A restaurant chain needs a serving robot that carries full dishes from kitchen to table and empties back, so that waiters can stay with the guests. The chain runs its robots itself and pays for every repair. Its own staff therefore change worn or broken units on site with hand tools.

The robot has three shelves, a touch screen and a latching stop button. It finds its own way among people, chair legs and things left on the floor. Guests on either side take their dishes from it. Drinks will be spilled on it, and the lowest shelf must come off for washing. With a flat battery, one person must be able to push it away.

It recharges at the chain's existing docks. These have two contacts 130 and 160 mm above the floor, and an infrared beacon at 190 mm.

The maker is a sheet-metal and plastics shop. It has no press dies for metal parts, and assembles by hand.

| Target | Value |
|---|---|
| Output | 2,000 a year |
| Price to the operator | at most €6,500 |
| Payload | 10 kg on each shelf |
| Room on each shelf | four 170 mm bowls, 240 mm clear height |
| Speed | 1.2 m/s |
| Floor | 5° ramps, 6 mm sills |
| Stop from full speed, level dry floor | within 0.6 m |
| Running time; recharge | 10 h; 4 h |
| Aisle in which it turns round | 700 mm |
| Height | at most 1,350 mm |
| Mass, empty | at most 55 kg |
| Push on the stop button | 200 N |
| Push on the screen's upper edge | 100 N |
| Enclosure | IP20 |
| Change of battery, drive wheel or screen | 30 minutes |

The designer's answer:

**What the floor and the dishes ask**

At the mass limit the loaded robot weighs 85 kg, or 834 N. A 5° ramp pulls with 73 N, rolling at 2% takes 17 N, and speeding up at 0.5 m/s² takes 43 N. That makes 133 N at the floor. Soup must stay in its bowl, so the body may not rock on soft springs.

**Shelves between two columns**

A single rear column would leave three sides open. The two upper shelves would then hang from it with 98 N each, 206 mm out, a standing moment of 40 N m, and every dish would make them nod. I put a column at the front and one at the back. Each upper shelf is held at both ends, and guests reach in from left and right. The front column also carries the screen, and the rear one the stop button.

The shelves are 300 mm apart. From a tray's floor to the steel under the next tray there are 269 mm.

**Turning on the spot**

A steered wheel would need room to swing the body round. Two driven wheels on the base's middle line turn it about its own axis. The base is 500 mm across. The trays' corners sweep a radius of 279 mm and the screen's lower corners 305 mm, so a full turn takes 610 mm.

**Rigid casters, sprung drive wheels**

Six rigid wheels would leave a drive wheel hanging over any hollow. Sprung casters would let the load sway. So the body stands on four rigid casters, and each drive wheel sits on a trailing arm with its own spring.

The arm lets the wheel rise 8.0 mm and drop 8.6 mm. With the front casters on a 6 mm sill, the body lifts 6 × 188 / 319 = 3.5 mm at the axle, so the tyre still reaches the floor.

The spring has 2.2 mm wire and a rate of 2.2 N/mm, and is pressed from 78 to 47 mm, which gives 69 N. It acts 133 mm behind the pivot and the tyre 68 mm behind it. With about 42 N of unsprung weight, each tyre bears 69 × 133 / 68 + 42 = 177 N. Forty percent more preload would put 460 N of the empty robot's 538 N on the tyres, and leave its four casters only 78 N.

The pivot lies 45 mm above the floor, so driving presses the tyre down and braking relieves it. The ramp start needs a friction of 0.30.

**Motors without gears**

Geared motors would be smaller, but add reducers, couplings and noise. The price aim favours a complete bought hub motor with tyre, encoder and bearings. The ramp start takes 133 / 2 × 0.0865 = 5.8 N m a wheel, and the motor is rated at 6 N m. At 1.2 m/s the 173 mm tyre turns at 132 rpm, and 160 are available.

A friction brake would hold the robot on a ramp, but also, unless released by hand, stop anyone pushing it with a flat battery. Nor is there room for one in the 14 mm between motor and arm. The driver brakes instead. After a stop, relays short the motor windings, and a switch on the back opens the shorts for pushing.

Each arm is milled from 30 mm aluminium bar, with pivot bore and axle seat cut in one set-up so that the wheel stands square. The seat opens downward, and a steel cap clamps the axle. The tyre's load less the wheel's weight, about 140 N, acts 50.5 mm beside the arm. At rest that puts 140 × 50.5 / 18 = 390 N on a 16 by 12 mm bush, or 2 MPa. One shaft carries both arms and keeps the wheels in line.

**A steel floor and light columns**

The base plate is 6 mm steel, laser-cut and tapped. The casters' M8 screws thread straight into it and end inside it, so nothing stands up under the battery. The 3 mm deck above rests on the battery's side walls, four aluminium posts and two side posts.

Over the outer side of each front caster, clear of the battery's way out, two screws hold four 10 mm steel plates on the base plate. They are ballast, 4.0 kg in all, against a push on the screen that would tip the empty robot backward.

Each column hides an aluminium channel of 130 by 22 by 3 mm. The same section in steel would add 4.5 kg to the pair, far more than the mass limit leaves. Two bent aluminium rails tie the channels together over the deck.

A 100 N push on the screen's upper edge bends the front channel with 65 N m. That gives 24 MPa and, with the head bracket's own bending, about 8 mm of movement at the screen's top. The 5 mm steel head bracket sees 100 MPa.

**Covers, trays and spills**

At 2,000 a year, moulds pay for the large covers: a €40,000 mould adds €10 to each over two years. ABS coloured in the mass needs no paint. The skirt is split at its sides into two halves that draw straight off their cores. Push-on strips hide the seam screws, and one strip's shape serves both sides.

The trays are ribbed PC-ABS. The upper two are screwed to bent steel carriers, and the lowest lies loose on the base, kept in place by four pegs, and lifts off. Under it, gaskets seal two service lids, and a curb inside each column's foot turns spills away from the openings there.

**Seeing chair legs**

A lidar on top would look over the chairs. I hang it in a slot 215 to 254 mm above the floor, whose back wall slopes away on both sides, so the slot is open about 248° round. The lidar's own case, behind its scanner, leaves about 215° of that. A depth camera looks up from below the slot for table tops, a small sensor watches the floor ahead, and ultrasound finds glass.

**Power and leads**

The bought 25.6 V, 25 Ah pack holds 640 Wh. The dock charges it at up to 8 A. Each motor's lead leaves through its hollow axle and hangs in a loop, so that the arm can move. No two plugs with different jobs are alike on the boards.

**Putting it together and opening it again**

The base plate is built up first. The arms hang on their shaft, and drawing up the pivot blocks presses the springs. Motors, casters, ballast, electronics and battery follow, then deck, rails and channels, then covers, head and trays.

For a new battery the front skirt comes off, then the camera's bracket and one clamp, and the pack slides out forward with the robot on its wheels. A drive wheel drops out after four cap screws, once its lead is unplugged behind the rear skirt. The head comes off with four screws and one plug.

**Check against the brief**

- Output: the processes suit 2,000 a year.
- Price: not costed. Gearless motors, unpainted covers and the shared seam strip serve it.
- Payload: 98 N in its middle puts 98 × 372 / 4 / 460 = 20 MPa on an upper carrier. With the load on the rim the stress is still to be worked out, and the trays are to be tested. Under 100 N on its rim an upper tray may sink about 14 mm, by estimate. If soup spills then, the carrier must be stiffened.
- Shelf room: met on the two lower shelves, whose flat floor is about 483 by 389 mm, with 269 mm above it. Met on the top one only with staggered bowls: the screen hangs over the front 70 mm of its floor and leaves less than 240 mm there. Set zigzag, with their middles (483 − 170) / 3 = 104 mm apart across the shelf, four bowls take 170 + √(170² − 104²) = 304 of the remaining 319 mm.
- Speed: met, 1.2 m/s at 132 rpm.
- Ramps: met on torque, as the steady climb takes 3.9 of 6 N m; grip on wet tiles is to be tested.
- Sills: the travel suffices; the climb is to be tested.
- Stop: 0.48 m at 1.5 m/s², if friction reaches 0.40. To be tested. With only the top tray loaded, the body may pitch about 2°.
- Running time: 640 Wh at an expected 64 W is exactly 10 h, without reserve. To be tested, with the ballast in. The pack will age, so the draw must fall or the pack grow within the mass limit.
- Recharge: 3.1 h at full current; the slower end of the charge is to be tested.
- Aisle: met, 610 mm.
- Height: met, 1,209 mm.
- Mass: 54.8 kg by estimate, of which the pieces make 50.4, the leads 0.4 and the ballast 4.0. That leaves only 0.2 kg, so the robot is to be weighed.
- Stop button, 200 N: two ribs stiffen the cover under it. To be tested.
- Screen, 100 N: to be tested. The channel and the bracket carry it, but the plastic seat is untried, and the empty robot's nose may rise about 3° on its springs, by estimate. With the rear casters swung forward and no ballast, about 90 N m would hold it against 85, too little to keep it from falling on someone. The ballast over the front casters adds 4.0 × 9.81 × 0.29 = 11 N m, which makes about 101. The test must show whether that is enough. If it isn't, weight must be saved elsewhere, for the mass limit leaves no room for another pair of plates. Pushed level instead of square to the glass, the screen's edge makes 120 N m against about 80, and the robot tips. The buyer must say whether that counts; if so, the rear casters need a longer base.
- IP20: to be tested, since the base is open underneath. The 13 mm between arm and tyre lets the 12.5 mm test ball in, and needs a guard.
- Repairs in 30 minutes: to be tested. There is no battery door, so the front skirt must come off.
- Docks: the heights match, with contacts at 130 and 160 mm and the receiver at 190 mm; docking is to be tested.
- Flat battery: met, as pushing takes about 17 N on the level and 90 N up a ramp.
- Finding its way, and spilled drinks: to be tested.

The price of having no friction brake is that, with its drive power cut, the loaded robot creeps down a 5° ramp at roughly 0.12 m/s. It could run into someone there, though once halted it pushes with no more than the ramp's 73 N, which one person can hold. A label beside the stop button tells staff to hold the robot on a ramp and wheel it off. The hazard stays open: the buyer hasn't yet said whether a label will do. If not, a hand-released brake needs more room beside the motor. The springs also make the empty robot rock more than the loaded one.

I won't release the robot until the push on its screen has been tested with the ballast in.

design.py (build123d, millimetres) builds the pieces and their assembly, and ends with product, the parts list, where each made piece names the folder of its shop programs. Its other words: bodies: what moves as one, the first standing still; joins: how the copies of a body hold; joints: a tree, each at 0 in the pose drawn; holds_by: the pair that keeps a setting, or hand, or load; stops: copies that meet at the end of a range; rolls: how it runs on the floor; springs: their two ends; cables: drawn only; order: each copy with the way it comes from, and how far; show: about six seconds of the product at work; along: threaded on before the wire is fixed; carries: the load of its use; yearly: how many are made in a year; spec: the ratings, loads, sizes and flows of such a product; drives: what moves each axis; tools: tool points with their payload. Part 1 of 3:

FILE: design.py
"""Restaurant delivery robot: three trays between two columns, on a round base with two hub motors. It drives toward -y."""
import math

from build123d import *


# Covers
WALL, GAP, DRAFT = 3, 0.5, 1
BASE_R, SKIRT_Z, SEAM_Z, BAND_Z = 250, 40, 305, 365
SLOT_Z, SLOT_H, SLOT_END, SLOT_SWEEP = 234.5, 39, -19, 29
SLOT_DRAFT = 0.6  # floor and roof open toward the front
SLOT_NOTCH = 66  # the lidar passes here as the skirt slides on
SCOOP_Z, SCOOP_AXES, SCOOP_BLEND = 182, (73, 22), 10
LENS_X, LENS_Z, LENS_HOLE = (-28, 4, 28), 191, 9
SONAR_Z, SONAR_FACE, SONAR_EARS = 277, (50, 26), 70
PORT_Z, PORT_D, PORT_DISH = 159, 4, 8
FLOOR_Y, FLOOR_EARS, FLOOR_T = -242, 26, 1.6  # the floor sensor's board, behind the port
PANEL_X, PANEL_SIZE, PANEL_R, PANEL_T, PANEL_SCREWS = 192, (81, 34), 3.5, 1.5, [(-34, 0), (34, 0)]
COVER_W, COVER_Z, COVER_H, COVER_R, COVER_T = 28, 176, 220, 10, 1.8
COVER_X, PEG_Z, PEG_D, PEG_HOLE, LEDGE_Z = 246.2, (COVER_Z - 52, COVER_Z + 52), 4, 7, 86
TAB_X, TAB_T, TAB_H, FRONT_TAB_Z, REAR_TAB_Z = 244, 2, 18, (144, 274), (164, 252)
GRILLE_Z, GRILLE_R, GRILLE_PITCH, GRILLE_HOLE = 335, 24, 6.5, 2.5
LAND_Y, LAND_Z, CONTACT_Z, RECEIVER_Z, POWER_Z, RELEASE_Z = 247.5, (112, 282), (130, 160), 190, 218, 258
CONTACT_SIZE, CONTACT_T, CONTACT_PITCH, STUD_D, STUD_L = (54, 16), 3, 36, 4, 16
CUP_D, CUP_WALL, CUP_AT, CUP_HOLE, LEG_AT = 18, 2.5, (81, 219), 6.6, (115, 90)  # the hole leaves room for the band's shrinkage
CURB_X, CURB_T, CURB_H = 94, 1.6, 6  # inside each column's foot: it keeps spills from the openings there
PANEL_PLAY, RECEIVER_D, POWER_D, RELEASE_D, RELEASE_FLAT = 0.2, 12, 19, 22, 10
LID_X, LID_SIZE, LID_R, LID_OPENING, OPENING_R = 155, (128, 126), 6, (110, 108), 20  # two service lids under the lowest tray, over router and speakers
GASKET_W, GASKET_T, GASKET_SQUEEZE = 6, 3, 1
LID_SCREW, LID_BOSS, LID_INSERT = (57, 56), 8, (4, 6)  # the lid seats on the bosses, outside its gasket; hole and length of an M3 insert

# Columns and trays
COLUMN_R, COLUMN_W, COLUMN_Y, COLUMN_SPLIT = 249.5, 246, 206, 212
REAR_TOP, CORNER_R, FRONT_TOP, BEND_Z = 1043, 20, 1041, 1019
HATCH_Z, HATCH_SIZE, HATCH_T = 1017, (100, 41), 1.5
HATCH_SCREWS = [(-43, 15), (43, 15), (-43, -15), (0, -15), (43, -15)]
LABEL_Z, LABEL_SIZE = 472, (68, 138)
STOP_Y, STOP_D, STOP_STROKE = 229, 16, 3  # for the 16.2 panel hole of IEC 60947-5-1
GUSSET_X, GUSSET_H, GUSSET_Y = 16, 42, 216  # under the stop button
RAMP_LABEL, RAMP_LABEL_AT = (50, 18, 0.3), (49, -3)  # beside the stop button, from its middle
TRAY_SIZE, TRAY_R, TRAY_H, TRAY_DEPTH, TRAY_RIM, TRAY_PITCH = (496, 402), 100, 21, 10, 4, 300
TRAY_LIFT = 3  # the rim ends above the ribs on which the tray lies
TRAY_Z = [BAND_Z + k * TRAY_PITCH for k in range(3)]
TRAY_RIBS, RIB_COUNTS, RIB_T = (60, 25), (7, 15), 1.8
TRAY_SCREWS = [(x * TRAY_RIBS[0], y * TRAY_RIBS[1]) for x in (-1, 1) for y in (-6, 0, 6)]
CARRIER_SIZE, CARRIER_FLANGE, CARRIER_TAPER = (160, 396), (20, 9), 110  # the flanges' depth in the middle and at the ends
LEDGE_T, LEDGE_SIZE, LEDGE_LEG, LEDGE_SCREW, LEDGE_SLOT = 3, (150, 34), (30, 17), (68, 186), 9  # the bracket on which a carrier's end lies
LEDGE_BOLT = (35, 20)  # beside the middle, and under the tray
LID_PEG_D, LID_PEG_H, LID_PEG_AT = 5, 6, (3 * TRAY_RIBS[0] - 4.5, 4 * TRAY_RIBS[1] - 4.5)  # in corners of the lowest tray's ribs; it lifts off to be washed
SPRUE_D, SPRUE_AT = 6, (TRAY_RIBS[0] / 2, TRAY_RIBS[1] / 2)  # the stub of the band's sprue stands between the tray's ribs
SPACER_D, SPACER_SHANK, LINER_SLOT = 10, 8, (15, 11)  # the spacers pass through upright slots, so that the liners are neither clamped nor pinned
SHELL_SCREWS = [(x, z + 11) for x in (-95, 95) for z in TRAY_Z]
SPINE_W, SPINE_DEPTH, SPINE_T, SPINE_LIP, SPINE_TOP = 130, 22, 3, 24, 990
LINER_Y, SPINE_Y = COLUMN_Y + WALL, COLUMN_Y + 7  # the curb passes between the two
LINER_RIB_Z = (400, 610, 690, 900)
RAIL_T, RAIL_H, RAIL_L, RAIL_TOE, RAIL_TOE_L, RAIL_DUCT = 3, 60, 470, 96, 396, (115, 330)
RAIL_BOLT_X, RAIL_BOLT_Y, SPINE_BOLT_Z = 80, (-170, -78, 0, 78, 170), (315, 350)
SPINE_BOLT_Y = SPINE_Y + SPINE_DEPTH / 2
DUCT_Z, GROMMET_HOLE = 335, 20
ANTENNA_SIZE, ANTENNA_FOOT = (1.5, 14, 70), (4, 24)  # upright on the rear spine's top, with only plastic round the blade

# Head: its x runs across the screen, y up the slope, z out of the glass
HEAD_TILT, SCREEN_Y, SCREEN_Z = 45, -214.5, 1137.5
HEAD = Pos(0, SCREEN_Y, SCREEN_Z) * Rot(HEAD_TILT, 0, 0)
NECK = HEAD * Rot(DRAFT, 0, 0)
HEAD_SIZE, HEAD_R, HEAD_DEPTH, GLASS_T, ACTIVE_AREA = (288, 202), 52, 29, 2, (217, 136)
NECK_END, NECK_CROWN, NECK_CROWN_R, NECK_LAND = -3, -43, 340, -44.5
SEAT_SIZE, SEAT_Y, HEAD_DUCT_Y, HEAD_DUCT_D = (64, 76), -42, -25, 20
SOCKET_D, SOCKET_L, HEAD_PLUG_D, HEAD_PLUG_L = 12, 10, 15, 20  # the head's socket and its plug
HEAD_SCREWS = [(x, y) for x in (-20, 20) for y in (-34, -16)]
INSERT_HOLE, INSERT_L, INSERT_BOSS = 5.6, 8, 11.5  # for M4 inserts of 6.3 over the knurl
BELLY_DEPTH, KEY_HOLE = 95, 9  # the head's screws go in through the neck's back
BRACKET_W, BRACKET_T, BRACKET_SCREWS = 60, 5, [(x, z) for x in (-18, 18) for z in (918, 976)]

# Running gear
TYRE_D, TYRE_W, TRACK = 173, 45, 365
AXLE_Z = TYRE_D / 2
AXLE_D, AXLE_FLAT, AXLE_END = 16, 6, 117  # the hub motor's shaft
CASTER_AT, CASTER_TRAIL, CASTER_D, CASTER_W = (92, 151), 20, 75, 54
CASTER_GAP, TREAD_T, TREAD_KEY = 18, 8, (6, 2)  # each tread is cast round a rib on its rim
CASTER_PLATE, CASTER_BOLTS, CASTER_HOLE = (90, 66), (75, 45), 8.5  # the usual light-duty top plate, for M8
REAR_AT = (66, 168)  # the rear casters, as far back as they can swivel inside the skirt
KERB_Y, KERB_Z, KERB_D, KERB_W = -194, 35, 50, 24
KERB_BOLTS = (36, 34)

# Suspension: the body stands on its four casters, and each drive wheel is sprung on a trailing arm.
# The tyre presses harder as it drives forward and less as it brakes, so the springs are sized for braking.
PIVOT_Y, PIVOT_Z, DROOP, BUMP = -68, 45, 7, 7  # angles in degrees: the wheel drops 8.6 and rises 8
BLOCK_X, BLOCK_T, BLOCK_H, BLOCK_FOOT, BLOCK_R, BLOCK_ENDS = 132, 30, 75, 31, 4, (-106, 82)
NOSE_Z, BLOCK_CHIN, BLOCK_BRIDGE, BLOCK_THROAT, TAIL_Z = (77, 89), -82, (-48, 42), 28, 52  # the nose clears the front caster
BLOCK_Z, BLOCK_TOP, SEAT_FLARE = AXLE_Z - AXLE_FLAT + GAP, BLOCK_FOOT + BLOCK_H, 5  # the flare leads the axle in
CAP_T, CAP_L, CAP_BOLTS, CAP_TAP = 8, 46, (16, 30), (5, 14, 18)  # thread, its depth, the drill's depth
JOURNAL_D, BUSH_D, BUSH_L, BUSH_FLANGE = 16, 18, 12, (24, 1)  # flanged bush to ISO 3547
SHAFT_BAR, SHAFT_D, SHAFT_R, SHAFT_PLAY, END_PLAY, END_WASHER = 25, 20, 0.5, 0.05, 0.6, (22, 6.6, 2)  # the chrome takes 0.02 of the play, and the arm's unmachined sides some of the end play
SHAFT_SHOULDER, SHAFT_END = (BLOCK_X + s * (BLOCK_T / 2 + BUSH_FLANGE[1] + END_PLAY / 2) for s in (-1, 1))
MOUNT_X, MOUNT_Y, MOUNT_SIZE, MOUNT_BOLTS, MOUNT_TAP, SET_SCREW_L = 105, 5, (20, 40, 68), 20, (8, 20, 25), 12  # the pivot blocks; their middle lies behind the shaft
SHAFT_COLLAR = MOUNT_X - MOUNT_SIZE[0] / 2  # the shaft's thick middle ends against both blocks
BUFFER_D, BUFFER_L, BUMP_STOP_L, BUMP_STOP_TIP, STOP_TAP = 20, 6, 15, 15, (6, 8, 12)
SPRING_D, SPRING_WIRE, SPRING_COILS, SPRING_FREE = 26, 2.2, 8, 78  # the preload gives the tyres their grip, and leaves the empty robot standing on all its casters

# Chassis
SHEET_T, PLATE_R, PLATE_Z, PLATE_T, DECK_Z, DECK_T = 2, 246, 99, 6, 297, 3
TYRE_WINDOW, BLOCK_WINDOW = (TYRE_W + 10, TYRE_D + 20), ((115, 170), (-63, 49))  # the arm swings on past its range as the bump stops give
LEAD_WINDOW, LOOP_X, LOOP_DIP = ((97, 125), (-20, 12)), 92, (42, 52)  # the motor's lead rises into this window with the axle's end, and hangs in a loop behind it
SPRING_L = PLATE_Z - TAIL_Z
PLATE_TOP, DECK_TOP, POST_L = PLATE_Z + PLATE_T, DECK_Z + DECK_T, DECK_Z - PLATE_Z - PLATE_T
BALLAST_R, BALLAST_CORNER, BALLAST_T, BALLAST_N, BALLAST_BOLTS = 240, (118, -102), 10, 4, [(150, -170), (190, -115)]  # clear of the battery's way out and of the tyre
POST_D, POST_AT, END_TAP = 16, [(140, 185), (195, 125)], (6, 14, 18)  # thread, its depth, the drill's depth
SIDE_POST_W, SIDE_POST_TOE, SIDE_BOLT_X, SIDE_BOLT_Y = 36, 218, 227, (-9, 9)
BATTERY_SIZE, BATTERY_Y = (180, 220, 98), -26  # it slides out at the front
BATTERY_PLUG, BATTERY_DATA = (-78, -85), (46, -85)  # on its top, in reach behind the front skirt
LINING_T, LINING_H, RUNNER_X, RUNNER_SIZE, RUNNER_R = 1.5, 40, 66, (40, 90), 10  # the insulating tray that the pack slides in on and stands in
PAD_SIZE, PAD_R, PAD_T, PAD_SQUEEZE = (76, 16), 4, 3, 1  # between the clamps and the pack
BATTERY_Z, PAD_ROOM = PLATE_TOP + LINING_T, PAD_T - PAD_SQUEEZE
BATTERY_TOP = BATTERY_Z + BATTERY_SIZE[2]
HOUSING_X, HOUSING_LIP, HOUSING_TOE, HOUSING_Y, HOUSING_STEP = 94, 62, 115, (-140, 45), -96
HOUSING_FEET, HOUSING_BOLTS = [(MOUNT_X, -110), (MOUNT_X, 30)], [(RAIL_BOLT_X, y) for y in RAIL_BOLT_Y[1:3]]
CLAMP_W, CLAMP_LIP, CLAMP_BOLT = 84, 24, (33, 15)
CLAMP_Y, CLAMP_H = BATTERY_SIZE[1] / 2 + PAD_ROOM, BATTERY_TOP + PAD_ROOM - PLATE_TOP
CAMERA_SETBACK, CAMERA_SIZE, CAMERA_SCREWS, CAMERA_FOOT = 16, (90, 24, 24), 50, (32, -192)
CAMERA_PIN, PIN_D, PIN_L, PIN_PLAY = (14, -192), 4, 6, 0.2  # two dowels in the camera's bracket put it back where it was calibrated
LIDAR_Y, LIDAR_D, LIDAR_Z = -190, 60, 217
LIDAR_SCREWS, LIDAR_TOP = [(20, -164), (20, -180)], DECK_Z - SHEET_T
LIDAR_PLATE, LIDAR_PLATE_Y, LIDAR_BOLTS = (96, 56), -176, (80, 36)
HANGER_BOLTS = [(-22, 22), (22, 22)]  # along and behind the slot's wall
SHELF_Y, SHELF_SIZE, PILLARS, PILLAR_L = 147, (240, 114), (228, 94), (45, 80)
SHELF_Z = (PLATE_TOP + PILLAR_L[0], PLATE_TOP + sum(PILLAR_L) + SHEET_T)
DRIVER_Y, DRIVER_BOLTS, COMPUTER_BOLTS, ROUTER_AT, ROUTER_BOLTS = 161, (140, 76), (172, 70), (142, 0), 68
SPEAKER_X, SPEAKER_BOLTS, SPEAKER_FOOT = 226, 82, 24  # its screws lie so far behind it, under the service lid
MOTOR_DUCT, DECK_DUCTS = (140, 93), [(-12, 40), (150, 70), (135, 115), (-135, 115)]

# Boards. No two plugs with different jobs are alike, so that no two leads can be swapped
BOARD_T, STANDOFF_L, BOARD_MARGIN = 1.6, 8, 4
BOARD_Z = SHELF_Z[0] + STANDOFF_L
POWER_BOARD, CONTROL_BOARD = (-36, 140, 108), (70, 60, 100)  # centre x, width, length
XT60_PITCH, XT30_PITCH = 7.2, 5  # Amass
PLUG_KINDS = {  # series, poles, amperes, and the size of header and plug when mated
    "Power plug": ("XT60", 2, 60, (15.6, 8.2, 22)),
    "Drive plug": ("Molex Mega-Fit", 2, 23, (14, 13, 26)),
    "Dock plug": ("XT30", 2, 15, (10.2, 5.2, 18)),
    "Button plug": ("JST VH", 2, 10, (7.9, 8.5, 16.5)),
    "Computer plug": ("JST NV", 2, 10, (10, 8.5, 17)),
    "Brake plug": ("Molex Mini-Fit Jr.", 6, 9, (13.8, 9.6, 24)),
    "Release plug": ("Molex Micro-Fit 3.0", 10, 7, (18.6, 7.4, 17.5)),
    **{f"{word}-way plug": ("JST XH", n, 3, (2.5 * n + 2.4, 5.8, 10)) for word, n in (("Two", 2), ("Three", 3), ("Four", 4), ("Five", 5), ("Six", 6), ("Eight", 8))},
    **{f"{word} plug": ("JST PH", n, 2, (2 * n + 1.9, 4.5, 8)) for word, n in (("Receiver", 3), ("Sonar", 4), ("Floor", 5))},
}
PLUG_HOLES = {  # the large ones, for pins and pegs: diameter, and x and y of one of a pair
    "Power plug": [(4.5, XT60_PITCH / 2, 0)], "Dock plug": [(1.8, XT30_PITCH / 2, 0)], "Button plug": [(1.7, 1.98, 0)], "Computer plug": [(1.7, 2.5, 0)], "Drive plug": [(3, 6.17, -3), (1.8, 0, 3), (1.8, 0, -2.7)]}
POWER_PLUGS = {  # kind, x, y, turn
    "J1": ("Power plug", -53, -42, 0), "J2": ("Drive plug", 22, -26, 90), "J3": ("Dock plug", -51.5, 44, 0), "J4": ("Button plug", -10, 31, 0), "J5": ("Four-way plug", 62, 28, 90),
    "J6": ("Computer plug", 36, -46, 0), "J7": ("Eight-way plug", 62, 3, 90), "J8": ("Brake plug", -2.5, 46, 0), "J9": ("Release plug", 17.5, 46, 0)}
CONTROL_PLUGS = {
    "J1": ("Eight-way plug", -24, 3, 90), "J2": ("Five-way plug", -12, -44, 0), "J3": ("Six-way plug", 8, -44, 0), "J4": ("Sonar plug", 24, -26, 90), "J5": ("Receiver plug", -10, 44, 0),
    "J6": ("Two-way plug", 24, 14, 90), "J7": ("Two-way plug", 24, 28, 90), "J8": ("Three-way plug", -24, -24, 90), "J9": ("Floor plug", 24, -8, 90)}
LUG_T, LUG_L, LUG_D, WASHER_T, NUT_H, SADDLE_H = 0.8, 16, 5.6, 0.8, 3.2, 18

CLEAR = {2.2: 2.6, 3: 3.4, 3.5: 4, 4: 4.5, 5: 5.5, 6: 6.6, 8: 9}  # clearance holes, ISO 273 medium
CLINCH = {3: (4.2, 6.3, 1.5), 4: (5.4, 7.9, 2), 5: (6.4, 8.7, 2), 6: (8.7, 11, 4)}  # hole, body, height
PITCH = {3: 0.5, 4: 0.7, 5: 0.8, 6: 1, 8: 1.25}
X, Y, Z = Vector(1, 0, 0), Vector(0, 1, 0), Vector(0, 0, 1)
CUT, KEEP = Mode.SUBTRACT, Mode.INTERSECT
LOW = (Align.CENTER, Align.CENTER, Align.MIN)
FAR = 300


def tan(degrees):
    return math.tan(math.radians(degrees))


def span(width, middle=0):
    return middle - width / 2, middle + width / 2


def mirrored(*points):
    return [(s * x, y) for x, y in points for s in (1, -1)]


def corners(x, y, about=(0, 0)):
    return [(about[0] + a * x, about[1] + b * y) for b in (-1, 1) for a in (1, -1)]


def buffer_reach():
    """How far ahead of the pivot the buffer stands, if the arm's nose is to meet its rim at full droop."""
    a = math.radians(DROOP)
    return ((PLATE_Z - BUFFER_L - PIVOT_Z) * math.cos(a) - (NOSE_Z[1] - PIVOT_Z)) / math.sin(a) - BUFFER_D / 2


def spring_reach():
    """How far behind the pivot the spring stands, if the two stops in it are to meet at full bump."""
    a = math.radians(BUMP)
    return (PLATE_Z - BUMP_STOP_L - PIVOT_Z - (TAIL_Z + BUMP_STOP_L - PIVOT_Z) * math.cos(a)) / math.sin(a) - BUMP_STOP_TIP / 2


def facing(point, way):
    """A place whose z points along way."""
    return Plane(origin=point, z_dir=way).location


def upright(y):
    """The plane across Y at y; its sketch is x and z, its normal -y."""
    return Plane.XZ.offset(-y)


def slab(x, y, z, mode=Mode.ADD):
    with Locations((min(x), min(y), min(z))):
        Box(abs(x[1] - x[0]), abs(y[1] - y[0]), abs(z[1] - z[0]), align=Align.MIN, mode=mode)


def rods(d, points, way, length, mode=Mode.ADD, tip=None):
    """Cylinders from points along way; cones, if the diameter at the tip is given."""
    with Locations(*[facing(p, way) for p in points]):
        if tip is None:
            Cylinder(d / 2, length, align=LOW, mode=mode)
        else:
            Cone(d / 2, tip / 2, length, align=LOW, mode=mode)


def bores(d, points, z=-FAR, length=2 * FAR):
    """Upright holes at the points x, y."""
    rods(d, [(x, y, z) for x, y in points], Z, length, CUT)


def drilled(blank, holes):
    """The blank with holes (diameter, mouth, way, depth) drilled in it."""
    with BuildPart() as piece:
        add(blank)
        for d, mouth, way, depth in holes:
            rods(d, [mouth], way, depth, CUT)
    return piece.part


def bent(points, t, plane):
    """The section of a strip bent along the middle line through points; the inner radius is one thickness."""
    p = [Vector(*q) for q in points]
    ways = [(b - a).normalized() for a, b in zip(p, p[1:])]
    pairs = list(zip(ways[:1] + ways, ways + ways[-1:]))
    shifts = [Z.cross(a + b) * (t / 2 / (1 + a.dot(b))) for a, b in pairs]
    with BuildSketch(plane) as section:
        Polygon(*[q - s for q, s in zip(p, shifts)], *[q + s for q, s in zip(p, shifts)][::-1], align=None)
        for q, s, (a, b) in list(zip(p, shifts, pairs))[1:-1]:
            inward = s if a.cross(b).Z > 0 else -s
            fillet(section.vertices().sort_by_distance(q + inward)[0], t)
            fillet(section.vertices().sort_by_distance(q - inward)[0], 2 * t)
    return section.sketch


def rounded(size, radius, plane, less=0):
    with BuildSketch(plane) as outline:
        RectangleRounded(size[0] - 2 * less, size[1] - 2 * less, radius - less)
    return outline.sketch


# The slot's back wall on the left and on the right: x along it, y up, z out of it
SLOT_WALLS = [Plane((s * PANEL_X, SLOT_END - (BASE_R - PANEL_X) * tan(SLOT_SWEEP), SLOT_Z), (1, s * tan(SLOT_SWEEP), 0), (s * tan(SLOT_SWEEP), -1, 0)) for s in (1, -1)]
SCOOP = Plane((Pos(0, -BASE_R, SCOOP_Z) * Rot(45, 0, 0)))
LENSES = SCOOP.location * Pos(0, (LENS_Z - SCOOP_Z) * math.sqrt(2), 0)
CAMERA = LENSES * Pos(0, 0, -CAMERA_SETBACK - CAMERA_SIZE[2])
HANGER_PLACES = [wall.location * Pos(0, 0, -WALL) * Rot(-90, 0, 0) for wall in SLOT_WALLS]
STOP = Pos(0, STOP_Y, REAR_TOP - (STOP_Y - COLUMN_SPLIT) * tan(DRAFT)) * Rot(-DRAFT, 0, 0)
BOTH = [Location(), Rot(0, 0, 180)]
SIDES = [Pos(0, COVER_W / 2, 0) * side for side in BOTH]

CASTERS, POSTS = mirrored((CASTER_AT[0], -CASTER_AT[1]), REAR_AT), mirrored(*POST_AT)
CASTER_HOLES = [p for at in CASTERS for p in corners(CASTER_BOLTS[0] / 2, CASTER_BOLTS[1] / 2, at)]
KERB_HOLES = corners(KERB_BOLTS[0] / 2, KERB_BOLTS[1] / 2, (0, KERB_Y))
BALLAST_HOLES = mirrored(*BALLAST_BOLTS)
MOUNT_HOLES = corners(MOUNT_X, MOUNT_BOLTS / 2, (0, PIVOT_Y + MOUNT_Y))
SPRING_Y = PIVOT_Y + spring_reach()
BUFFERS, SPRINGS = mirrored((BLOCK_X, PIVOT_Y - buffer_reach())), mirrored((BLOCK_X, SPRING_Y))
SIDE_HOLES = mirrored(*[(SIDE_BOLT_X, COVER_W / 2 + y) for y in SIDE_BOLT_Y])
CLAMP_HOLES = corners(CLAMP_BOLT[0], CLAMP_Y + CLAMP_BOLT[1], (0, BATTERY_Y))
DRIVER_HOLES, PILLAR_HOLES, COMPUTER_HOLES = (corners(w / 2, d / 2, (0, y)) for (w, d), y in ((DRIVER_BOLTS, DRIVER_Y), (PILLARS, SHELF_Y), (COMPUTER_BOLTS, SHELF_Y)))
BOARD_HOLES = [p for x, w, d in (POWER_BOARD, CONTROL_BOARD) for p in corners(w / 2 - BOARD_MARGIN, d / 2 - BOARD_MARGIN, (x, SHELF_Y))]
RAIL_HOLES = mirrored(*[(RAIL_BOLT_X, y) for y in RAIL_BOLT_Y if (RAIL_BOLT_X, y) not in HOUSING_BOLTS])
SPINE_BOLTS = [(y, z) for y in span(2 * SPINE_BOLT_Y) for z in SPINE_BOLT_Z]
LIDAR_HOLES = corners(LIDAR_BOLTS[0] / 2, LIDAR_BOLTS[1] / 2, (0, LIDAR_PLATE_Y))
LEDGE_BOLTS = mirrored(*[(LEDGE_BOLT[0], z - LEDGE_BOLT[1]) for z in TRAY_Z[1:]])
HANGER_HOLES = [tuple((at * Pos(*p)).position)[:2] for at in HANGER_PLACES for p in HANGER_BOLTS]
SPEAKER_HOLES = corners(SPEAKER_X - SPEAKER_FOOT, SPEAKER_BOLTS / 2)
ROUTER_HOLES = [(ROUTER_AT[0] + x, ROUTER_AT[1]) for x in span(ROUTER_BOLTS)]
PLATE_TAPS = {8: CASTER_HOLES, 6: BUFFERS + SPRINGS, 5: KERB_HOLES + CLAMP_HOLES + BALLAST_HOLES + mirrored(*HOUSING_FEET), 4: DRIVER_HOLES + PILLAR_HOLES + mirrored(CAMERA_FOOT)}
PLATE_DRILLS = {CLEAR[4]: SIDE_HOLES, PIN_D + PIN_PLAY: mirrored(CAMERA_PIN)}
DECK_TAPS = {3: HANGER_HOLES + SPEAKER_HOLES + ROUTER_HOLES + LIDAR_HOLES}
GRILLE = [(y, z) for i in range(-5, 6) for k in range(-5, 6) if math.hypot(y := i * GRILLE_PITCH * math.sqrt(0.75), z := (k + i % 2 / 2) * GRILLE_PITCH) < GRILLE_R]


# Base covers

def slot_air(grow=0):
    """The lidar's slot and the depth camera's scoop."""
    back, rise = SLOT_END + grow / math.cos(math.radians(SLOT_SWEEP)), FAR * tan(SLOT_DRAFT)
    low, high = span(SLOT_H + 2 * grow, SLOT_Z)
    with BuildPart() as scoop:
        with BuildSketch(Plane(SCOOP.origin + SCOOP.z_dir * SCOOP_AXES[1], X, SCOOP.y_dir)):
            Ellipse(SCOOP_AXES[0] + grow, SCOOP_AXES[1] + grow)
        extrude(amount=80, both=True)
        slab(span(2 * FAR), (-FAR, 0), (0, SLOT_Z), KEEP)
    with BuildPart() as air:
        with BuildSketch():
            edge = back + (FAR - BASE_R) * tan(SLOT_SWEEP)
            Polygon((-FAR, -FAR), (FAR, -FAR), (FAR, edge), (0, back - BASE_R * tan(SLOT_SWEEP)), (-FAR, edge), align=None)
        extrude(amount=FAR)
        with BuildSketch(Plane.YZ):
            Polygon((-FAR, low - rise), (0, low), (0, high), (-FAR, high + rise), align=None)
        extrude(amount=FAR, both=True, mode=KEEP)
        add(scoop.part)
        fillet(air.edges().sort_by_distance(SCOOP.origin + SCOOP.y_dir * 45)[0], SCOOP_BLEND - grow)
    return air.part


def front_room():
    with BuildPart() as room:
        Cylinder(BASE_R - WALL, BAND_Z, align=LOW)
        add(slot_air(WALL), mode=CUT)
    return room.part


def lidar_notch():
    with BuildPart() as notch:
        with BuildSketch(Plane.XY.offset(SLOT_Z - SLOT_H / 2)):
            Polygon(*[(s * (SLOT_NOTCH / 2 + k), y) for s, k, y in ((-1, 0, LIDAR_Y - SLOT_NOTCH / 2), (1, 0, LIDAR_Y - SLOT_NOTCH / 2), (1, 2, -120), (-1, 2, -120))], align=None)
        extrude(amount=SLOT_H + 10)
    return notch.part


def seam_tabs(heights, root, tip):
    """Tabs that lie on the side posts; each grows out of the wall at y = root, and tapers for the mould."""
    way, slope = math.copysign(1, tip - root), tan(SLOT_DRAFT)

    def section(y, z, outside=None):
        run = way * (y - COVER_W / 2)
        x = TAB_X + (run + COVER_W / 2) * slope, outside or TAB_X + TAB_T - run * slope
        with BuildSketch(upright(y)) as face:
            with Locations((sum(x) / 2, z)):
                Rectangle(x[1] - x[0], TAB_H - 2 * run * slope)
        return face.sketch

    with BuildPart() as tabs:
        for z in heights:
            loft([section(y, z, BASE_R) for y in (root - 40 * way, root)])
        Cylinder(BASE_R - WALL / 2, SEAM_Z, align=LOW, mode=KEEP)
        for z in heights:
            loft([section(y, z) for y in (root, tip)])
        mirror(about=Plane.YZ)
    return tabs.part


def front_skirt_moulding():
    with BuildPart() as skirt:
        rods(2 * BASE_R, [(0, 0, SKIRT_Z)], Z, SEAM_Z - SKIRT_Z - GAP)
        slab(span(2 * FAR), (-GAP / 2, FAR), (0, BAND_Z), CUT)
        add(slot_air(), mode=CUT)
        add(front_room(), mode=CUT)
        add(lidar_notch(), mode=CUT)
        add(seam_tabs(FRONT_TAB_Z, -GAP / 2, COVER_W - 3))
        for wall in SLOT_WALLS:
            extrude(rounded(PANEL_SIZE, PANEL_R, wall.offset(-PANEL_T), -2 * GAP), amount=WALL, dir=-Y, mode=CUT)
            extrude(rounded((48, 22), 4, wall.offset(1)), amount=3 * WALL, dir=Y, mode=CUT)
            rods(5, [wall.from_local_coords((*p, -WALL)) - Y * 6 for p in PANEL_SCREWS], Y, 10, CUT)
        ears = [(x, -BASE_R + 12, SONAR_Z) for x in span(SONAR_EARS)]
        rods(6.5, ears, -Y, 8, tip=6.8)
        rods(2.3, ears, -Y, 7.5, CUT)
        feet = [(x, FLOOR_Y, PORT_Z) for x in span(FLOOR_EARS)]
        rods(4.8, feet, -Y, 6, tip=5)
        rods(1.8, feet, -Y, 5.6, CUT)
        with BuildSketch(upright(-BASE_R + 8)):
            with Locations((0, SONAR_Z)):
                SlotOverall(SONAR_FACE[0] + 2 * GAP, SONAR_FACE[1] + 2 * GAP)
            with Locations((0, PORT_Z)):
                Circle(PORT_D / 2)
        extrude(amount=10, mode=CUT)
        rods(PORT_DISH, [(0, -BASE_R, PORT_Z)], Y, (PORT_DISH - PORT_D) / 2, CUT, tip=PORT_D)
    return skirt.part


def tab_holes(heights):
    return [(CLEAR[3], Vector(s * (TAB_X + TAB_T + 0.1), COVER_W / 2, z), X * -s, TAB_T + 2) for s in (1, -1) for z in heights]


FRONT_SKIRT_HOLES = tab_holes(FRONT_TAB_Z) + [(LENS_HOLE, (LENSES * Pos(x, 0, 3)).position, -SCOOP.z_dir, 9) for x in LENS_X]
REAR_SKIRT_HOLES = tab_holes(REAR_TAB_Z)


def make_front_skirt():
    return drilled(front_skirt_moulding(), FRONT_SKIRT_HOLES)


def seam_notch():
    """The room of the seam covers on both sides."""
    with BuildPart() as notch:
        with BuildSketch(Plane((0, 0, COVER_Z), Y, X)) as outline:
            end, mouth = COVER_H / 2, COVER_H / 2 + COVER_W * tan(DRAFT)
            Polygon((0, -mouth), (COVER_W, -end), (COVER_W, end), (0, mouth), align=None)
            fillet(outline.vertices().group_by(Axis.X)[-1], COVER_R)
        extrude(amount=FAR, both=True)
    return notch.part


def rear_room():
    with BuildPart() as room:
        Cylinder(BASE_R - WALL, BAND_Z, align=LOW)
        slab(span(FAR), (LAND_Y - WALL, FAR), (LAND_Z[0] - WALL, LAND_Z[1] + WALL), CUT)
    return room.part


def rear_skirt_moulding():
    with BuildPart() as skirt:
        rods(2 * BASE_R, [(0, 0, SKIRT_Z)], Z, SEAM_Z - SKIRT_Z - GAP)
        slab(span(2 * FAR), (-FAR, GAP / 2), (0, BAND_Z), CUT)
        slab(span(FAR), (LAND_Y, FAR), LAND_Z, CUT)
        add(rear_room(), mode=CUT)
        add(seam_notch(), mode=CUT)
        add(seam_tabs((LEDGE_Z, *REAR_TAB_Z), COVER_W, 3))
        for d, places in ((CLEAR[4], [(x, z) for x in span(CONTACT_PITCH) for z in CONTACT_Z]), (RECEIVER_D + PANEL_PLAY, [(0, RECEIVER_Z)]), (POWER_D + PANEL_PLAY, [(0, POWER_Z)])):
            rods(d, [(x, BASE_R, z) for x, z in places], -Y, 10, CUT)
        with BuildSketch(Plane((0, BASE_R, RELEASE_Z), X, -Y)):
            Circle((RELEASE_D + PANEL_PLAY) / 2)
            split(bisect_by=Plane.YZ.offset(RELEASE_FLAT + PANEL_PLAY / 2), keep=Keep.BOTTOM)
        extrude(amount=10, mode=CUT)
    return skirt.part


def make_rear_skirt():
    return drilled(rear_skirt_moulding(), REAR_SKIRT_HOLES)


def cover_channel():
    """The hollow in the seam cover's back, which takes the screws' heads."""
    with BuildPart() as channel:
        extrude(rounded((19, COVER_H - 5), 5, Plane((COVER_X, COVER_W / 2 - 2, COVER_Z), Y, X)), amount=BASE_R - COVER_T - GAP - COVER_X)
    return channel.part


def make_seam_cover():
    with BuildPart() as cover:
        with BuildSketch(Plane((COVER_X, 0, COVER_Z), Y, X)):
            RectangleRounded(2 * (COVER_W - GAP), COVER_H - 2 * GAP, COVER_R - GAP)
            split(bisect_by=Plane.YZ.offset(1.5 * GAP))
        extrude(amount=5, taper=DRAFT)
        Cylinder(BASE_R, SEAM_Z, align=LOW, mode=KEEP)
        add(cover_channel(), mode=CUT)
        root, tip = BASE_R - COVER_T, TAB_X - SHEET_T - 2
        rods(PEG_D + 0.2, [(root, COVER_W / 2, z) for z in PEG_Z], -X, root - tip, tip=PEG_D)
        rods(PEG_D, [(tip, COVER_W / 2, z) for z in PEG_Z], -X, 1.5, tip=PEG_D - 1.5)
    return cover.part


def make_slot_panel():
    with BuildPart() as panel:
        extrude(rounded(PANEL_SIZE, PANEL_R, Plane.XY), amount=PANEL_T)
        bores(CLEAR[3], PANEL_SCREWS)
    return panel.part


CUPS, LEGS = corners(*CUP_AT), corners(*LEG_AT)
LID_Z = BAND_Z - GAP - SHEET_T
GASKET_Z = LID_Z - GASKET_T + GASKET_SQUEEZE
LIDS = mirrored((LID_X, 0))
LID_HOLES = [p for at in LIDS for p in corners(*LID_SCREW, at)]


def band_body(less=0):
    low, high = SEAM_Z + GAP, BAND_Z - less
    with BuildPart() as body:
        rods(2 * (BASE_R - less), [(0, 0, low)], Z, high - low, tip=2 * (COLUMN_R - 0.1 - less))
        fillet(body.edges().sort_by(Axis.Z)[-1], 0.8)
    return body.part


def band_cups(less=0):
    """The hollow pillars, open inside the columns, by which the band is screwed to the deck."""
    d, depth = CUP_D - 2 * less, BAND_Z - DECK_TOP - (WALL if less else 0)
    with BuildPart() as cups:
        rods(d, [(x, y, BAND_Z) for x, y in CUPS], -Z, depth, tip=d - 2 * depth * tan(DRAFT))
    return cups.part


def band_wells():
    """What hangs under the band's top round the service lids: the floors of their rebates, and the bosses for their inserts."""
    floor = GASKET_Z - WALL
    with BuildPart() as wells:
        for at in LIDS:
            extrude(rounded(LID_SIZE, LID_R, Plane((*at, BAND_Z - WALL / 2)), -GAP - WALL), amount=floor - BAND_Z + WALL / 2, taper=2 * DRAFT)
        rods(LID_BOSS + 0.2, [(x, y, floor) for x, y in LID_HOLES], -Z, LID_INSERT[1] - 1, tip=LID_BOSS)
    return wells.part


def curb_prism(less, taper):
    with BuildPart() as prism:
        with BuildSketch(Plane.XY.offset(BAND_Z)) as outline:
            Circle(COLUMN_R - WALL - GAP - less)
            with Locations((0, LINER_Y + GAP + less)):
                Rectangle(2 * (CURB_X - less), 60, align=(Align.CENTER, Align.MIN), mode=KEEP)
            fillet(outline.vertices(), 5 - less)
        extrude(amount=CURB_H, taper=taper)
    return prism.part


def make_top_band():
    with BuildPart() as curb:
        add(curb_prism(0, 2 * DRAFT))
        add(curb_prism(CURB_T, -2 * DRAFT), mode=CUT)
    with BuildPart() as band:
        add(band_body())
        add(band_body(WALL), mode=CUT)
        add(band_cups())
        add(band_cups(CUP_WALL), mode=CUT)
        feet, height = [(x, y, DECK_TOP) for x, y in LEGS], BAND_Z - WALL - DECK_TOP
        rods(CUP_D, feet, Z, height, tip=CUP_D + 1.2)  # tubes, closed by the band's top, that carry the lowest tray
        rods(CUP_D - 2.6, feet, Z, height, CUT, tip=CUP_D - 3.8)
        for side in BOTH:
            add(side * curb.part)
            extrude(rounded((SPINE_W + 2, SPINE_DEPTH + 1), 2.5, Plane(side * Pos(0, SPINE_BOLT_Y, BAND_Z))), amount=-10, mode=CUT)
            rods(GRILLE_HOLE, [(side * Pos(BASE_R + 1, y, GRILLE_Z + z)).position for y, z in GRILLE], -side.x_axis.direction, 8, CUT)
        bores(CUP_HOLE, CUPS, DECK_TOP, WALL)
        add(band_wells())
        for at in LIDS:
            extrude(rounded(LID_SIZE, LID_R, Plane((*at, GASKET_Z)), -GAP), amount=BAND_Z - GASKET_Z, taper=-DRAFT, mode=CUT)
            extrude(rounded(LID_OPENING, OPENING_R, Plane((*at, GASKET_Z))), amount=-WALL, taper=DRAFT, mode=CUT)
        rods(LID_BOSS, [(x, y, GASKET_Z) for x, y in LID_HOLES], Z, LID_Z - GASKET_Z)
        rods(LID_INSERT[0], [(x, y, LID_Z) for x, y in LID_HOLES], -Z, LID_INSERT[1] + 1.5, CUT)
        rods(LID_PEG_D, [(x, y, BAND_Z) for x, y in corners(*LID_PEG_AT)], Z, LID_PEG_H, tip=LID_PEG_D - 2)
        rods(SPRUE_D, [(*SPRUE_AT, BAND_Z)], Z, LID_PEG_H, tip=SPRUE_D - GAP)
    return band.part


def make_service_lid():
    with BuildPart() as lid:
        extrude(rounded(LID_SIZE, LID_R, Plane.XY), amount=SHEET_T)
        bores(CLEAR[3], corners(*LID_SCREW))
    return lid.part


def make_lid_gasket():
    with BuildPart() as gasket:
        extrude(rounded(LID_OPENING, OPENING_R, Plane.XY, -GASKET_W), amount=GASKET_T)
        extrude(rounded(LID_OPENING, OPENING_R, Plane.XY), amount=GASKET_T, mode=CUT)
    return gasket.part


# Columns; their pieces are drawn as they stand at the back

def column_prism(top, rounded_top, y, way, length, less=0):
    """The column's outline as seen along Y, drawn in from y with draft; it runs on past its open ends."""
    high = top - less if rounded_top else top + 50
    with BuildPart() as prism:
        with BuildSketch(Plane((0, y, 0), X * -way, Y * way)) as outline:
            with Locations((0, SEAM_Z)):
                Rectangle(COLUMN_W - 2 * less, high - SEAM_Z, align=(Align.CENTER, Align.MIN))
            if rounded_top:
                fillet(outline.vertices().group_by(Axis.Y)[-1], CORNER_R - less)
        extrude(amount=length, taper=DRAFT)
    return prism.part


def shell_body(top, rounded_top, less=0):
    with BuildPart() as body:
        add(column_prism(top, rounded_top, COLUMN_SPLIT, 1, 45, less))
        Cylinder(COLUMN_R - less, 2 * top, align=LOW, rotation=(0, 0, -90), mode=KEEP)
        face = body.faces().sort_by(SortBy.AREA)[-1]
        fillet([e for e in face.edges() if e.center().Z > BAND_Z], 1 if less else 1.5)
    return body.part


def shell(top, rounded_top):
    bosses = [(x, LINER_Y, z) for x, z in SHELL_SCREWS]
    with BuildPart() as posts:
        rods(6.4, bosses, Y, 30, tip=7)
        Cylinder(COLUMN_R - WALL / 2, 2 * top, align=LOW, rotation=(0, 0, -90), mode=KEEP)
        rods(2.8, bosses, Y, 17.5, CUT, tip=2.5)
    with BuildPart() as cover:
        add(shell_body(top, rounded_top))
        add(shell_body(top, rounded_top, WALL), mode=CUT)
        slab(span(FAR), (0, FAR), (BAND_Z, top), KEEP)
        add(posts.part)
    return cover.part


def make_front_shell():
    return shell(FRONT_TOP, False)


REAR_SHELL_HOLES = [(STOP_D + PANEL_PLAY, STOP.position, -STOP.z_axis.direction, WALL + 1)]


def rear_shell_moulding():
    with BuildPart() as gussets:
        with BuildSketch(upright(COLUMN_R)):
            with Locations(*mirrored((GUSSET_X, REAR_TOP))):
                Rectangle(RIB_T + 0.1, 2 * GUSSET_H)
        extrude(amount=COLUMN_R - GUSSET_Y, taper=DRAFT / 2)
        add(shell_body(REAR_TOP, True, WALL / 2), mode=KEEP)
    with BuildPart() as cover:
        add(shell(REAR_TOP, True))
        add(gussets.part)
    return cover.part


def make_rear_shell():
    return drilled(rear_shell_moulding(), REAR_SHELL_HOLES)


def liner_body(top, rounded_top, less=0):
    with BuildPart() as body:
        add(column_prism(top, rounded_top, COLUMN_SPLIT, -1, COLUMN_SPLIT - COLUMN_Y - less, less))
        fillet(body.faces().sort_by(Axis.Y)[0].edges(), 1 if less else 2)
    return body.part


def liner(top, rounded_top):
    with BuildPart() as ribs:  # each lies on the spine and straddles it
        with BuildSketch(upright(LINER_Y)):
            with Locations(*[(0, z) for z in LINER_RIB_Z]):
                Rectangle(SPINE_W + 20, RIB_T)
        extrude(amount=SPINE_Y + 4 - LINER_Y, dir=Y, taper=DRAFT)
        with BuildSketch(Plane.XY.offset(BAND_Z)):
            Polygon(*[(s * (SPINE_W / 2 + k), SPINE_Y + y) for s, k, y in ((-1, GAP, 0), (1, GAP, 0), (1, 1.5, 10), (-1, 1.5, 10))], align=None)
        extrude(amount=top, mode=CUT)
    with BuildPart() as pan:
        add(liner_body(top, rounded_top))
        add(liner_body(top, rounded_top, WALL), mode=CUT)
        slab(span(FAR), (0, FAR), (BAND_Z, top), KEEP)
        add(ribs.part)
        rods(CLEAR[3.5], [(x, COLUMN_Y, z) for x, z in SHELL_SCREWS], Y, WALL, CUT)
        with BuildSketch(upright(COLUMN_Y)):
            with Locations(*LEDGE_BOLTS):
                SlotOverall(*LINER_SLOT, rotation=90)
        extrude(amount=-WALL, mode=CUT)
    return pan.part


def make_front_liner():
    with BuildPart() as pan:
        add(liner(BEND_Z, False))
        rods(11, [(x, COLUMN_Y, z) for x, z in BRACKET_SCREWS], Y, WALL, CUT)
    return pan.part


def make_rear_liner():
    face = upright(COLUMN_Y)
    screws = [(x, COLUMN_Y + HATCH_T, HATCH_Z + z) for x, z in HATCH_SCREWS]
    with BuildPart() as pan:
        add(liner(REAR_TOP, True))
        extrude(rounded(LABEL_SIZE, 3, face.shift_origin((0, COLUMN_Y, LABEL_Z))), amount=-0.6, mode=CUT)
        extrude(rounded(HATCH_SIZE, 4, face.shift_origin((0, COLUMN_Y, HATCH_Z))), amount=-HATCH_T, mode=CUT)
        extrude(rounded((72, 20), 4, face.shift_origin((0, COLUMN_Y, HATCH_Z))), amount=-WALL, mode=CUT)
        rods(5, screws, Y, 6.5, tip=4.7)
        rods(1.8, screws, Y, 6.5, CUT)
    return pan.part


def make_hatch():
    with BuildPart() as hatch:
        extrude(rounded(HATCH_SIZE, 4, Plane.XY, GAP), amount=HATCH_T)
        bores(CLEAR[2.2], HATCH_SCREWS)
    return hatch.part


def spine_outline():
    w, d, t, lip = SPINE_W / 2, SPINE_DEPTH, SPINE_T, SPINE_LIP
    half = [(w - 1, 0), (w, 1), (w, d - 1), (w - 1, d), (w - lip, d), (w - lip, d - t), (w - t, d - t), (w - t, t)]
    return half + [(-x, y) for x, y in half[::-1]]


SPINE_HOLES = [*[(d, (x, 0, z), Y, SPINE_T) for d, places in ((CLINCH[5][0], LEDGE_BOLTS), (CLEAR[5], BRACKET_SCREWS), (GROMMET_HOLE, [(0, DUCT_Z)])) for x, z in places],
               *[(CLINCH[6][0], (s * SPINE_W / 2, SPINE_DEPTH / 2, z), X * -s, SPINE_T) for s in (1, -1) for z in SPINE_BOLT_Z]]

def make_spine():
    with BuildPart() as spine:
        with BuildSketch(Plane.XY.offset(DECK_TOP)):
            Polygon(*spine_outline(), align=None)
        extrude(amount=SPINE_TOP - DECK_TOP)
    return drilled(spine.part, SPINE_HOLES)


def make_rail():
    """One of the two beams that tie the columns together and carry them over the deck."""
    t = RAIL_T
    x = SPINE_W / 2 + t / 2
    with BuildPart() as rail:
        extrude(bent([(RAIL_TOE, t / 2), (x, t / 2), (x, RAIL_H)], t, Plane.XZ), amount=RAIL_TOE_L / 2, both=True)
        extrude(rounded((RAIL_L, RAIL_H - 2 * t - 1), 3, Plane((x, 0, (RAIL_H + 2 * t + 1) / 2), Y, X)), amount=t / 2, both=True)
        bores(CLEAR[5], [(RAIL_BOLT_X, y) for y in RAIL_BOLT_Y])
        for d, places in ((CLEAR[6], SPINE_BOLTS), (GROMMET_HOLE, mirrored(RAIL_DUCT))):
            rods(d, [(SPINE_W / 2, y, z - DECK_TOP) for y, z in places], X, t, CUT)
    return rail.part


# Trays

def tray_underside(height, rim):
    with BuildPart() as underside:
        extrude(rounded(TRAY_SIZE, TRAY_R, Plane.XY, rim), amount=height, taper=3 * DRAFT)
    return underside.part


def make_tray():
    floor = TRAY_H - TRAY_DEPTH - WALL
    with BuildPart() as hollow:
        add(tray_underside(floor, WALL))
        for along, count, pitch in zip((Plane.XZ, Plane.YZ), RIB_COUNTS, TRAY_RIBS):
            with BuildSketch(along):
                with GridLocations(pitch, 0, count, 1):
                    Polygon((-RIB_T / 2 + 0.15, 0), (RIB_T / 2 - 0.15, 0), (RIB_T / 2, floor), (-RIB_T / 2, floor), align=None)
            extrude(amount=FAR, both=True, mode=CUT)
        rods(7, [(x, y, 0) for x, y in TRAY_SCREWS], Z, floor, CUT, tip=7.3)
    with BuildPart() as margin:
        slab(span(2 * FAR), span(2 * FAR), (0, TRAY_LIFT))
        extrude(rounded(TRAY_SIZE, TRAY_R, Plane.XY.offset(TRAY_LIFT), 12), amount=-TRAY_LIFT, taper=60, mode=CUT)
    with BuildPart() as well:
        extrude(rounded(TRAY_SIZE, TRAY_R, Plane.XY.offset(TRAY_H), TRAY_RIM), amount=-TRAY_DEPTH, taper=2 * DRAFT)
        fillet(well.faces().sort_by(Axis.Z)[0].edges(), 2)
    with BuildPart() as tray:
        extrude(rounded(TRAY_SIZE, TRAY_R, Plane.XY), amount=TRAY_H, taper=DRAFT)
        add(well.part, mode=CUT)
        fillet(tray.faces().filter_by(Plane.XY).sort_by(Axis.Z)[-1].edges(), 1)
        add(hollow.part, mode=CUT)
        add(margin.part, mode=CUT)
        bores(2.8, TRAY_SCREWS, 0, floor + 0.5)
    return tray.part


def make_tray_carrier():
    t, (deep, shallow) = SHEET_T, CARRIER_FLANGE
    x, end, z = CARRIER_SIZE[0] / 2 - t / 2, CARRIER_SIZE[1] / 2, -t / 2
    with BuildPart() as carrier:
        extrude(bent([(-x, -deep), (-x, z), (x, z), (x, -deep)], t, Plane.XZ), amount=end, both=True)
        with BuildSketch(Plane.YZ):
            Polygon((-end, 0), (-end, -shallow), (CARRIER_TAPER - end, -deep), (end - CARRIER_TAPER, -deep), (end, -shallow), (end, 0), align=None)
        extrude(amount=FAR, both=True, mode=KEEP)
        for middle in span(170):
            extrude(rounded((84, 130), 20, Plane((0, middle, 0))), amount=-t, mode=CUT)
        bores(CLEAR[3.5], TRAY_SCREWS)
        bores(CLINCH[4][0], corners(*LEDGE_SCREW))
    return carrier.part


def make_tray_bracket():
    """As it stands at the back, with the tray's underside at z = 0. Its slots take up the distance between the columns."""
    t, (deep, shallow) = LEDGE_T, LEDGE_LEG
    x, y, z, full = LEDGE_SIZE[0] / 2, COLUMN_Y - t / 2, -SHEET_T - t / 2, LEDGE_BOLT[0] + SPACER_D
    with BuildPart() as bracket:
        extrude(bent([(COLUMN_Y - LEDGE_SIZE[1], z), (y, z), (y, -deep)], t, Plane.YZ), amount=x, both=True)
        with BuildSketch(Plane.XZ):
            Polygon((-x, 0), (-x, -shallow), (-full, -deep), (full, -deep), (x, -shallow), (x, 0), align=None)
        extrude(amount=FAR, both=True, mode=KEEP)
        with BuildSketch():
            with Locations(*mirrored(LEDGE_SCREW)):
                SlotOverall(LEDGE_SLOT, CLEAR[4] + GAP, rotation=90)
        extrude(amount=-SHEET_T - t, mode=CUT)
        rods(SPACER_SHANK, [(v, COLUMN_Y, -LEDGE_BOLT[1]) for v in span(2 * LEDGE_BOLT[0])], -Y, t, CUT)
    return bracket.part


# Neck and head

def neck_body(less=0):
    """The neck, running on down past its open end."""
    world, head = NECK.inverse(), NECK.inverse() * HEAD
    w, root = COLUMN_W / 2 - less, -95
    belly = Plane(world * Pos(0, -COLUMN_Y, BEND_Z) * Rot(HEAD_TILT + 2 * DRAFT, 0, 0)).offset(less)
    with BuildPart() as body:
        with BuildSketch(Plane.XY.offset(-110)) as plan:
            Polygon(*[(s * (w - (y - root) * tan(DRAFT)), y) for s, y in ((-1, -120), (1, -120), (1, NECK_END - less), (-1, NECK_END - less))], align=None)
            fillet(plan.vertices().group_by(Axis.Y)[-1], CORNER_R - less)
        extrude(amount=90)
        with Locations(head * Pos(0, 0, NECK_CROWN - NECK_CROWN_R) * Rot(90, 0, 0)):
            Cylinder(NECK_CROWN_R - less, FAR, mode=KEEP)
        split(bisect_by=Plane(head).offset(NECK_LAND - less), keep=Keep.BOTTOM)
        split(bisect_by=belly, keep=Keep.TOP)
    return body.part


def column_top():
    """What the front column takes away from the neck."""
    with BuildPart() as top:
        with BuildSketch(Plane(NECK.inverse() * Plane.YZ.location)):
            Polygon((-400, 800), (0, 800), (0, BEND_Z + GAP), (-COLUMN_SPLIT + GAP, BEND_Z + GAP), (-COLUMN_SPLIT + GAP, FRONT_TOP + GAP), (-400, FRONT_TOP + GAP), align=None)
        extrude(amount=FAR, both=True)
    return top.part


SEAT_HOLES = [(CLEAR[4], HEAD_SCREWS), (HEAD_DUCT_D, [(0, HEAD_DUCT_Y)])]
NECK_SEAT = Plane(NECK.inverse() * HEAD).offset(NECK_LAND)
NECK_HOLES = [(d, NECK_SEAT.from_local_coords(p), -NECK_SEAT.z_dir, WALL + 1) for d, places in SEAT_HOLES for p in places]
NECK_HOLES += [(KEY_HOLE, NECK_SEAT.from_local_coords((*p, -BELLY_DEPTH - NECK_LAND)), NECK_SEAT.z_dir, 4 * WALL) for p in HEAD_SCREWS]


def neck_moulding():
    with BuildPart() as neck:
        add(neck_body())
        add(neck_body(WALL), mode=CUT)
        add(column_top(), mode=CUT)
    return neck.part


def make_neck():
    return drilled(neck_moulding(), NECK_HOLES)


def make_head_bracket():
    y, under = -SPINE_Y - SPINE_T - BRACKET_T / 2, NECK_LAND - WALL - BRACKET_T / 2
    tip = (HEAD * Pos(0, NECK_END - 5, under)).position
    with BuildPart() as bracket:
        extrude(bent([(y, 905), (y, tip.Z - (tip.Y - y) * tan(HEAD_TILT)), (tip.Y, tip.Z)], BRACKET_T, Plane.YZ), amount=BRACKET_W / 2, both=True)
        rods(5, [(x, y - BRACKET_T, z) for x, z in BRACKET_SCREWS], Y, 2 * BRACKET_T, CUT)
        rods(CLEAR[4], [(HEAD * Pos(x, u, under - BRACKET_T)).position for x, u in HEAD_SCREWS], HEAD.z_axis.direction, 2 * BRACKET_T, CUT)
        rods(HEAD_DUCT_D, [(HEAD * Pos(0, HEAD_DUCT_Y, under - BRACKET_T)).position], HEAD.z_axis.direction, 2 * BRACKET_T, CUT)
    return bracket.part


def head_body(less=0):
    taper = (HEAD_DEPTH - GLASS_T) * tan(2 * DRAFT)
    with BuildPart() as body:
        loft([rounded(HEAD_SIZE, HEAD_R, Plane.XY.offset(-GLASS_T), less),
              rounded(HEAD_SIZE, HEAD_R, Plane.XY.offset(-HEAD_DEPTH + 2 + less / 2), less + taper),
              rounded(HEAD_SIZE, HEAD_R, Plane.XY.offset(-HEAD_DEPTH + less), less / 1.5 + taper + 3),
              rounded(SEAT_SIZE, 10, Plane((0, SEAT_Y, NECK_LAND + less)))], ruled=True)
    return body.part


def make_head_shell():
    with BuildPart() as ribs:
        for along, places in ((Plane.XZ, (-90, -30, 30, 90)), (Plane.YZ, (-45, 0, 45))):
            with BuildSketch(along):
                with Locations(*[(at, -GLASS_T) for at in places]):
                    Polygon((-RIB_T / 2, -40), (RIB_T / 2, -40), (RIB_T / 2 - 0.4, 0), (-RIB_T / 2 + 0.4, 0), align=None)
            extrude(amount=FAR, both=True)
        extrude(rounded((ACTIVE_AREA[0] + 26, ACTIVE_AREA[1] + 26), 5, Plane.XY), amount=-50, taper=DRAFT, mode=CUT)
        add(head_body(WALL / 2), mode=KEEP)
    with BuildPart() as head:
        add(head_body())
        add(head_body(WALL), mode=CUT)
        add(ribs.part)
        rods(INSERT_BOSS + 0.3, [(x, y, NECK_LAND + WALL) for x, y in HEAD_SCREWS], Z, INSERT_L + 1 - WALL, tip=INSERT_BOSS)
        bores(INSERT_HOLE, HEAD_SCREWS)
        bores(SOCKET_D + PANEL_PLAY, [(0, HEAD_DUCT_Y)])
        bores(3, [(7 * i, 35 + 7 * k) for i in range(-5, 6) for k in range(3)])  # vents
    return head.part


# Chassis

def make_base_plate():
    with BuildPart() as plate:
        with BuildSketch():
            Circle(PLATE_R)
            with Locations(*mirrored((TRACK / 2, 0))):
                RectangleRounded(*TYRE_WINDOW, 8, mode=CUT)
            for (inner, outer), (front, back) in (BLOCK_WINDOW, LEAD_WINDOW):
                with Locations(*mirrored(((inner + outer) / 2, (front + back) / 2))):
                    RectangleRounded(outer - inner, back - front, 5, mode=CUT)
        extrude(amount=PLATE_T)
        for d, places in (*PLATE_TAPS.items(), *PLATE_DRILLS.items(), (CLEAR[6], POSTS), (CLEAR[8], MOUNT_HOLES), (GROMMET_HOLE, mirrored(MOTOR_DUCT))):
            bores(d, places)
    return plate.part


def make_deck():
    with BuildPart() as deck:
        with BuildSketch():
            Circle(PLATE_R)
            with Locations(*mirrored((195, 80), (135, -155))):
                Circle(26, mode=CUT)
        extrude(amount=DECK_T)
        for d, places in (*DECK_TAPS.items(), (CLEAR[6], POSTS), (CLEAR[5], mirrored(*HOUSING_BOLTS)), (CLEAR[4], SIDE_HOLES), (8, mirrored(*LIDAR_SCREWS)),
                          (CLINCH[5][0], RAIL_HOLES + CUPS), (GROMMET_HOLE, DECK_DUCTS)):
            bores(d, places)
    return deck.part


def make_ballast_plate():
    """As it lies on the left; turned over, it fits on the right."""
    with BuildPart() as plate:
        with BuildSketch() as outline:
            Circle(BALLAST_R)
            with Locations(BALLAST_CORNER):
                Rectangle(FAR, FAR, align=(Align.MIN, Align.MAX), mode=KEEP)
            fillet(outline.vertices(), 5)
        extrude(amount=BALLAST_T)
        bores(CLEAR[5], BALLAST_BOLTS)
    return plate.part


def tapped(tap, mouths, way):
    """Blind holes for a thread, with their core holes."""
    thread, deep, hole = tap
    core = round(thread - PITCH[thread], 1)
    rods(thread, mouths, way, deep, CUT)
    rods(core, mouths, way, hole, CUT)
    rods(core, [Vector(p) + way * hole for p in mouths], way, core / 2 / tan(59), CUT, tip=0)


def tapped_ends(length):
    for z, way in ((0, Z), (length, -Z)):
        tapped(END_TAP, [Z * z], way)
        rods(END_TAP[0] + 0.6, [Z * z], way, 0.3, CUT, tip=END_TAP[0])


def make_post():
    with BuildPart() as post:
        Cylinder(POST_D / 2, POST_L, align=LOW)
        chamfer(post.edges().filter_by(GeomType.CIRCLE), 0.5)
        tapped_ends(POST_L)
    return post.part


def make_side_post():
    t = SHEET_T
    x, low, high = TAB_X - t / 2, PLATE_TOP + t / 2, DECK_Z - t / 2
    with BuildPart() as post:
        extrude(bent([(SIDE_POST_TOE, low), (x, low), (x, high), (SIDE_POST_TOE, high)], t, Plane.XZ), amount=SIDE_POST_W / 2, both=True)
        bores(CLINCH[4][0], [(SIDE_BOLT_X, y) for y in SIDE_BOLT_Y], 0, SEAM_Z)
        for d, heights in ((CLINCH[3][0], FRONT_TAB_Z + REAR_TAB_Z), (PEG_HOLE, PEG_Z)):
            rods(d, [(TAB_X, 0, z) for z in heights], -X, t, CUT)
    return post.part


def make_slot_hanger():
    t, top = SHEET_T, DECK_Z - SLOT_Z
    with BuildPart() as hanger:
        extrude(bent([(t / 2, -16), (t / 2, top - t / 2), (30, top - t / 2)], t, Plane.YZ), amount=PANEL_SIZE[0] / 2, both=True)
        extrude(rounded((48, 22), 4, Plane.XZ), amount=-t, mode=CUT)
        rods(CLINCH[3][0], [(x, 0, z) for x, z in PANEL_SCREWS], Y, t, CUT)
        bores(CLEAR[3], HANGER_BOLTS)
    return hanger.part


def make_left_wall():
    """One side of the battery's housing, which also carries the deck; it steps back under the lidar's slot."""
    t = SHEET_T
    x, low, high = HOUSING_X - t / 2, t / 2, POST_L - t / 2
    with BuildPart() as wall:
        extrude(bent([(HOUSING_LIP, high), (x, high), (x, low), (HOUSING_TOE, low)], t, upright(HOUSING_Y[1])), amount=HOUSING_Y[1] - HOUSING_Y[0], dir=-Y)
        extrude(rounded((200, 200), 6, Plane((0, HOUSING_STEP - 100, BATTERY_TOP - PLATE_TOP + 100), Y, X)), amount=FAR, mode=CUT)
        extrude(rounded((80, 50), 10, Plane((0, -25, 143), Y, X)), amount=FAR, mode=CUT)
        bores(CLEAR[5], HOUSING_FEET)
        bores(CLEAR[8], MOUNT_HOLES[::2])
        bores(CLINCH[5][0], HOUSING_BOLTS)
    return wall.part


def make_right_wall():
    with BuildPart() as wall:
        add(make_left_wall())
        mirror(about=Plane.YZ, mode=Mode.REPLACE)
    return wall.part


def make_battery_clamp():
    t, top = SHEET_T, CLAMP_H
    with BuildPart() as clamp:
        extrude(bent([(CLAMP_BOLT[1] + 9, t / 2), (t / 2, t / 2), (t / 2, top + t / 2), (-CLAMP_LIP, top + t / 2)], t, Plane.YZ), amount=CLAMP_W / 2, both=True)
        bores(CLEAR[5], mirrored(CLAMP_BOLT))
    return clamp.part
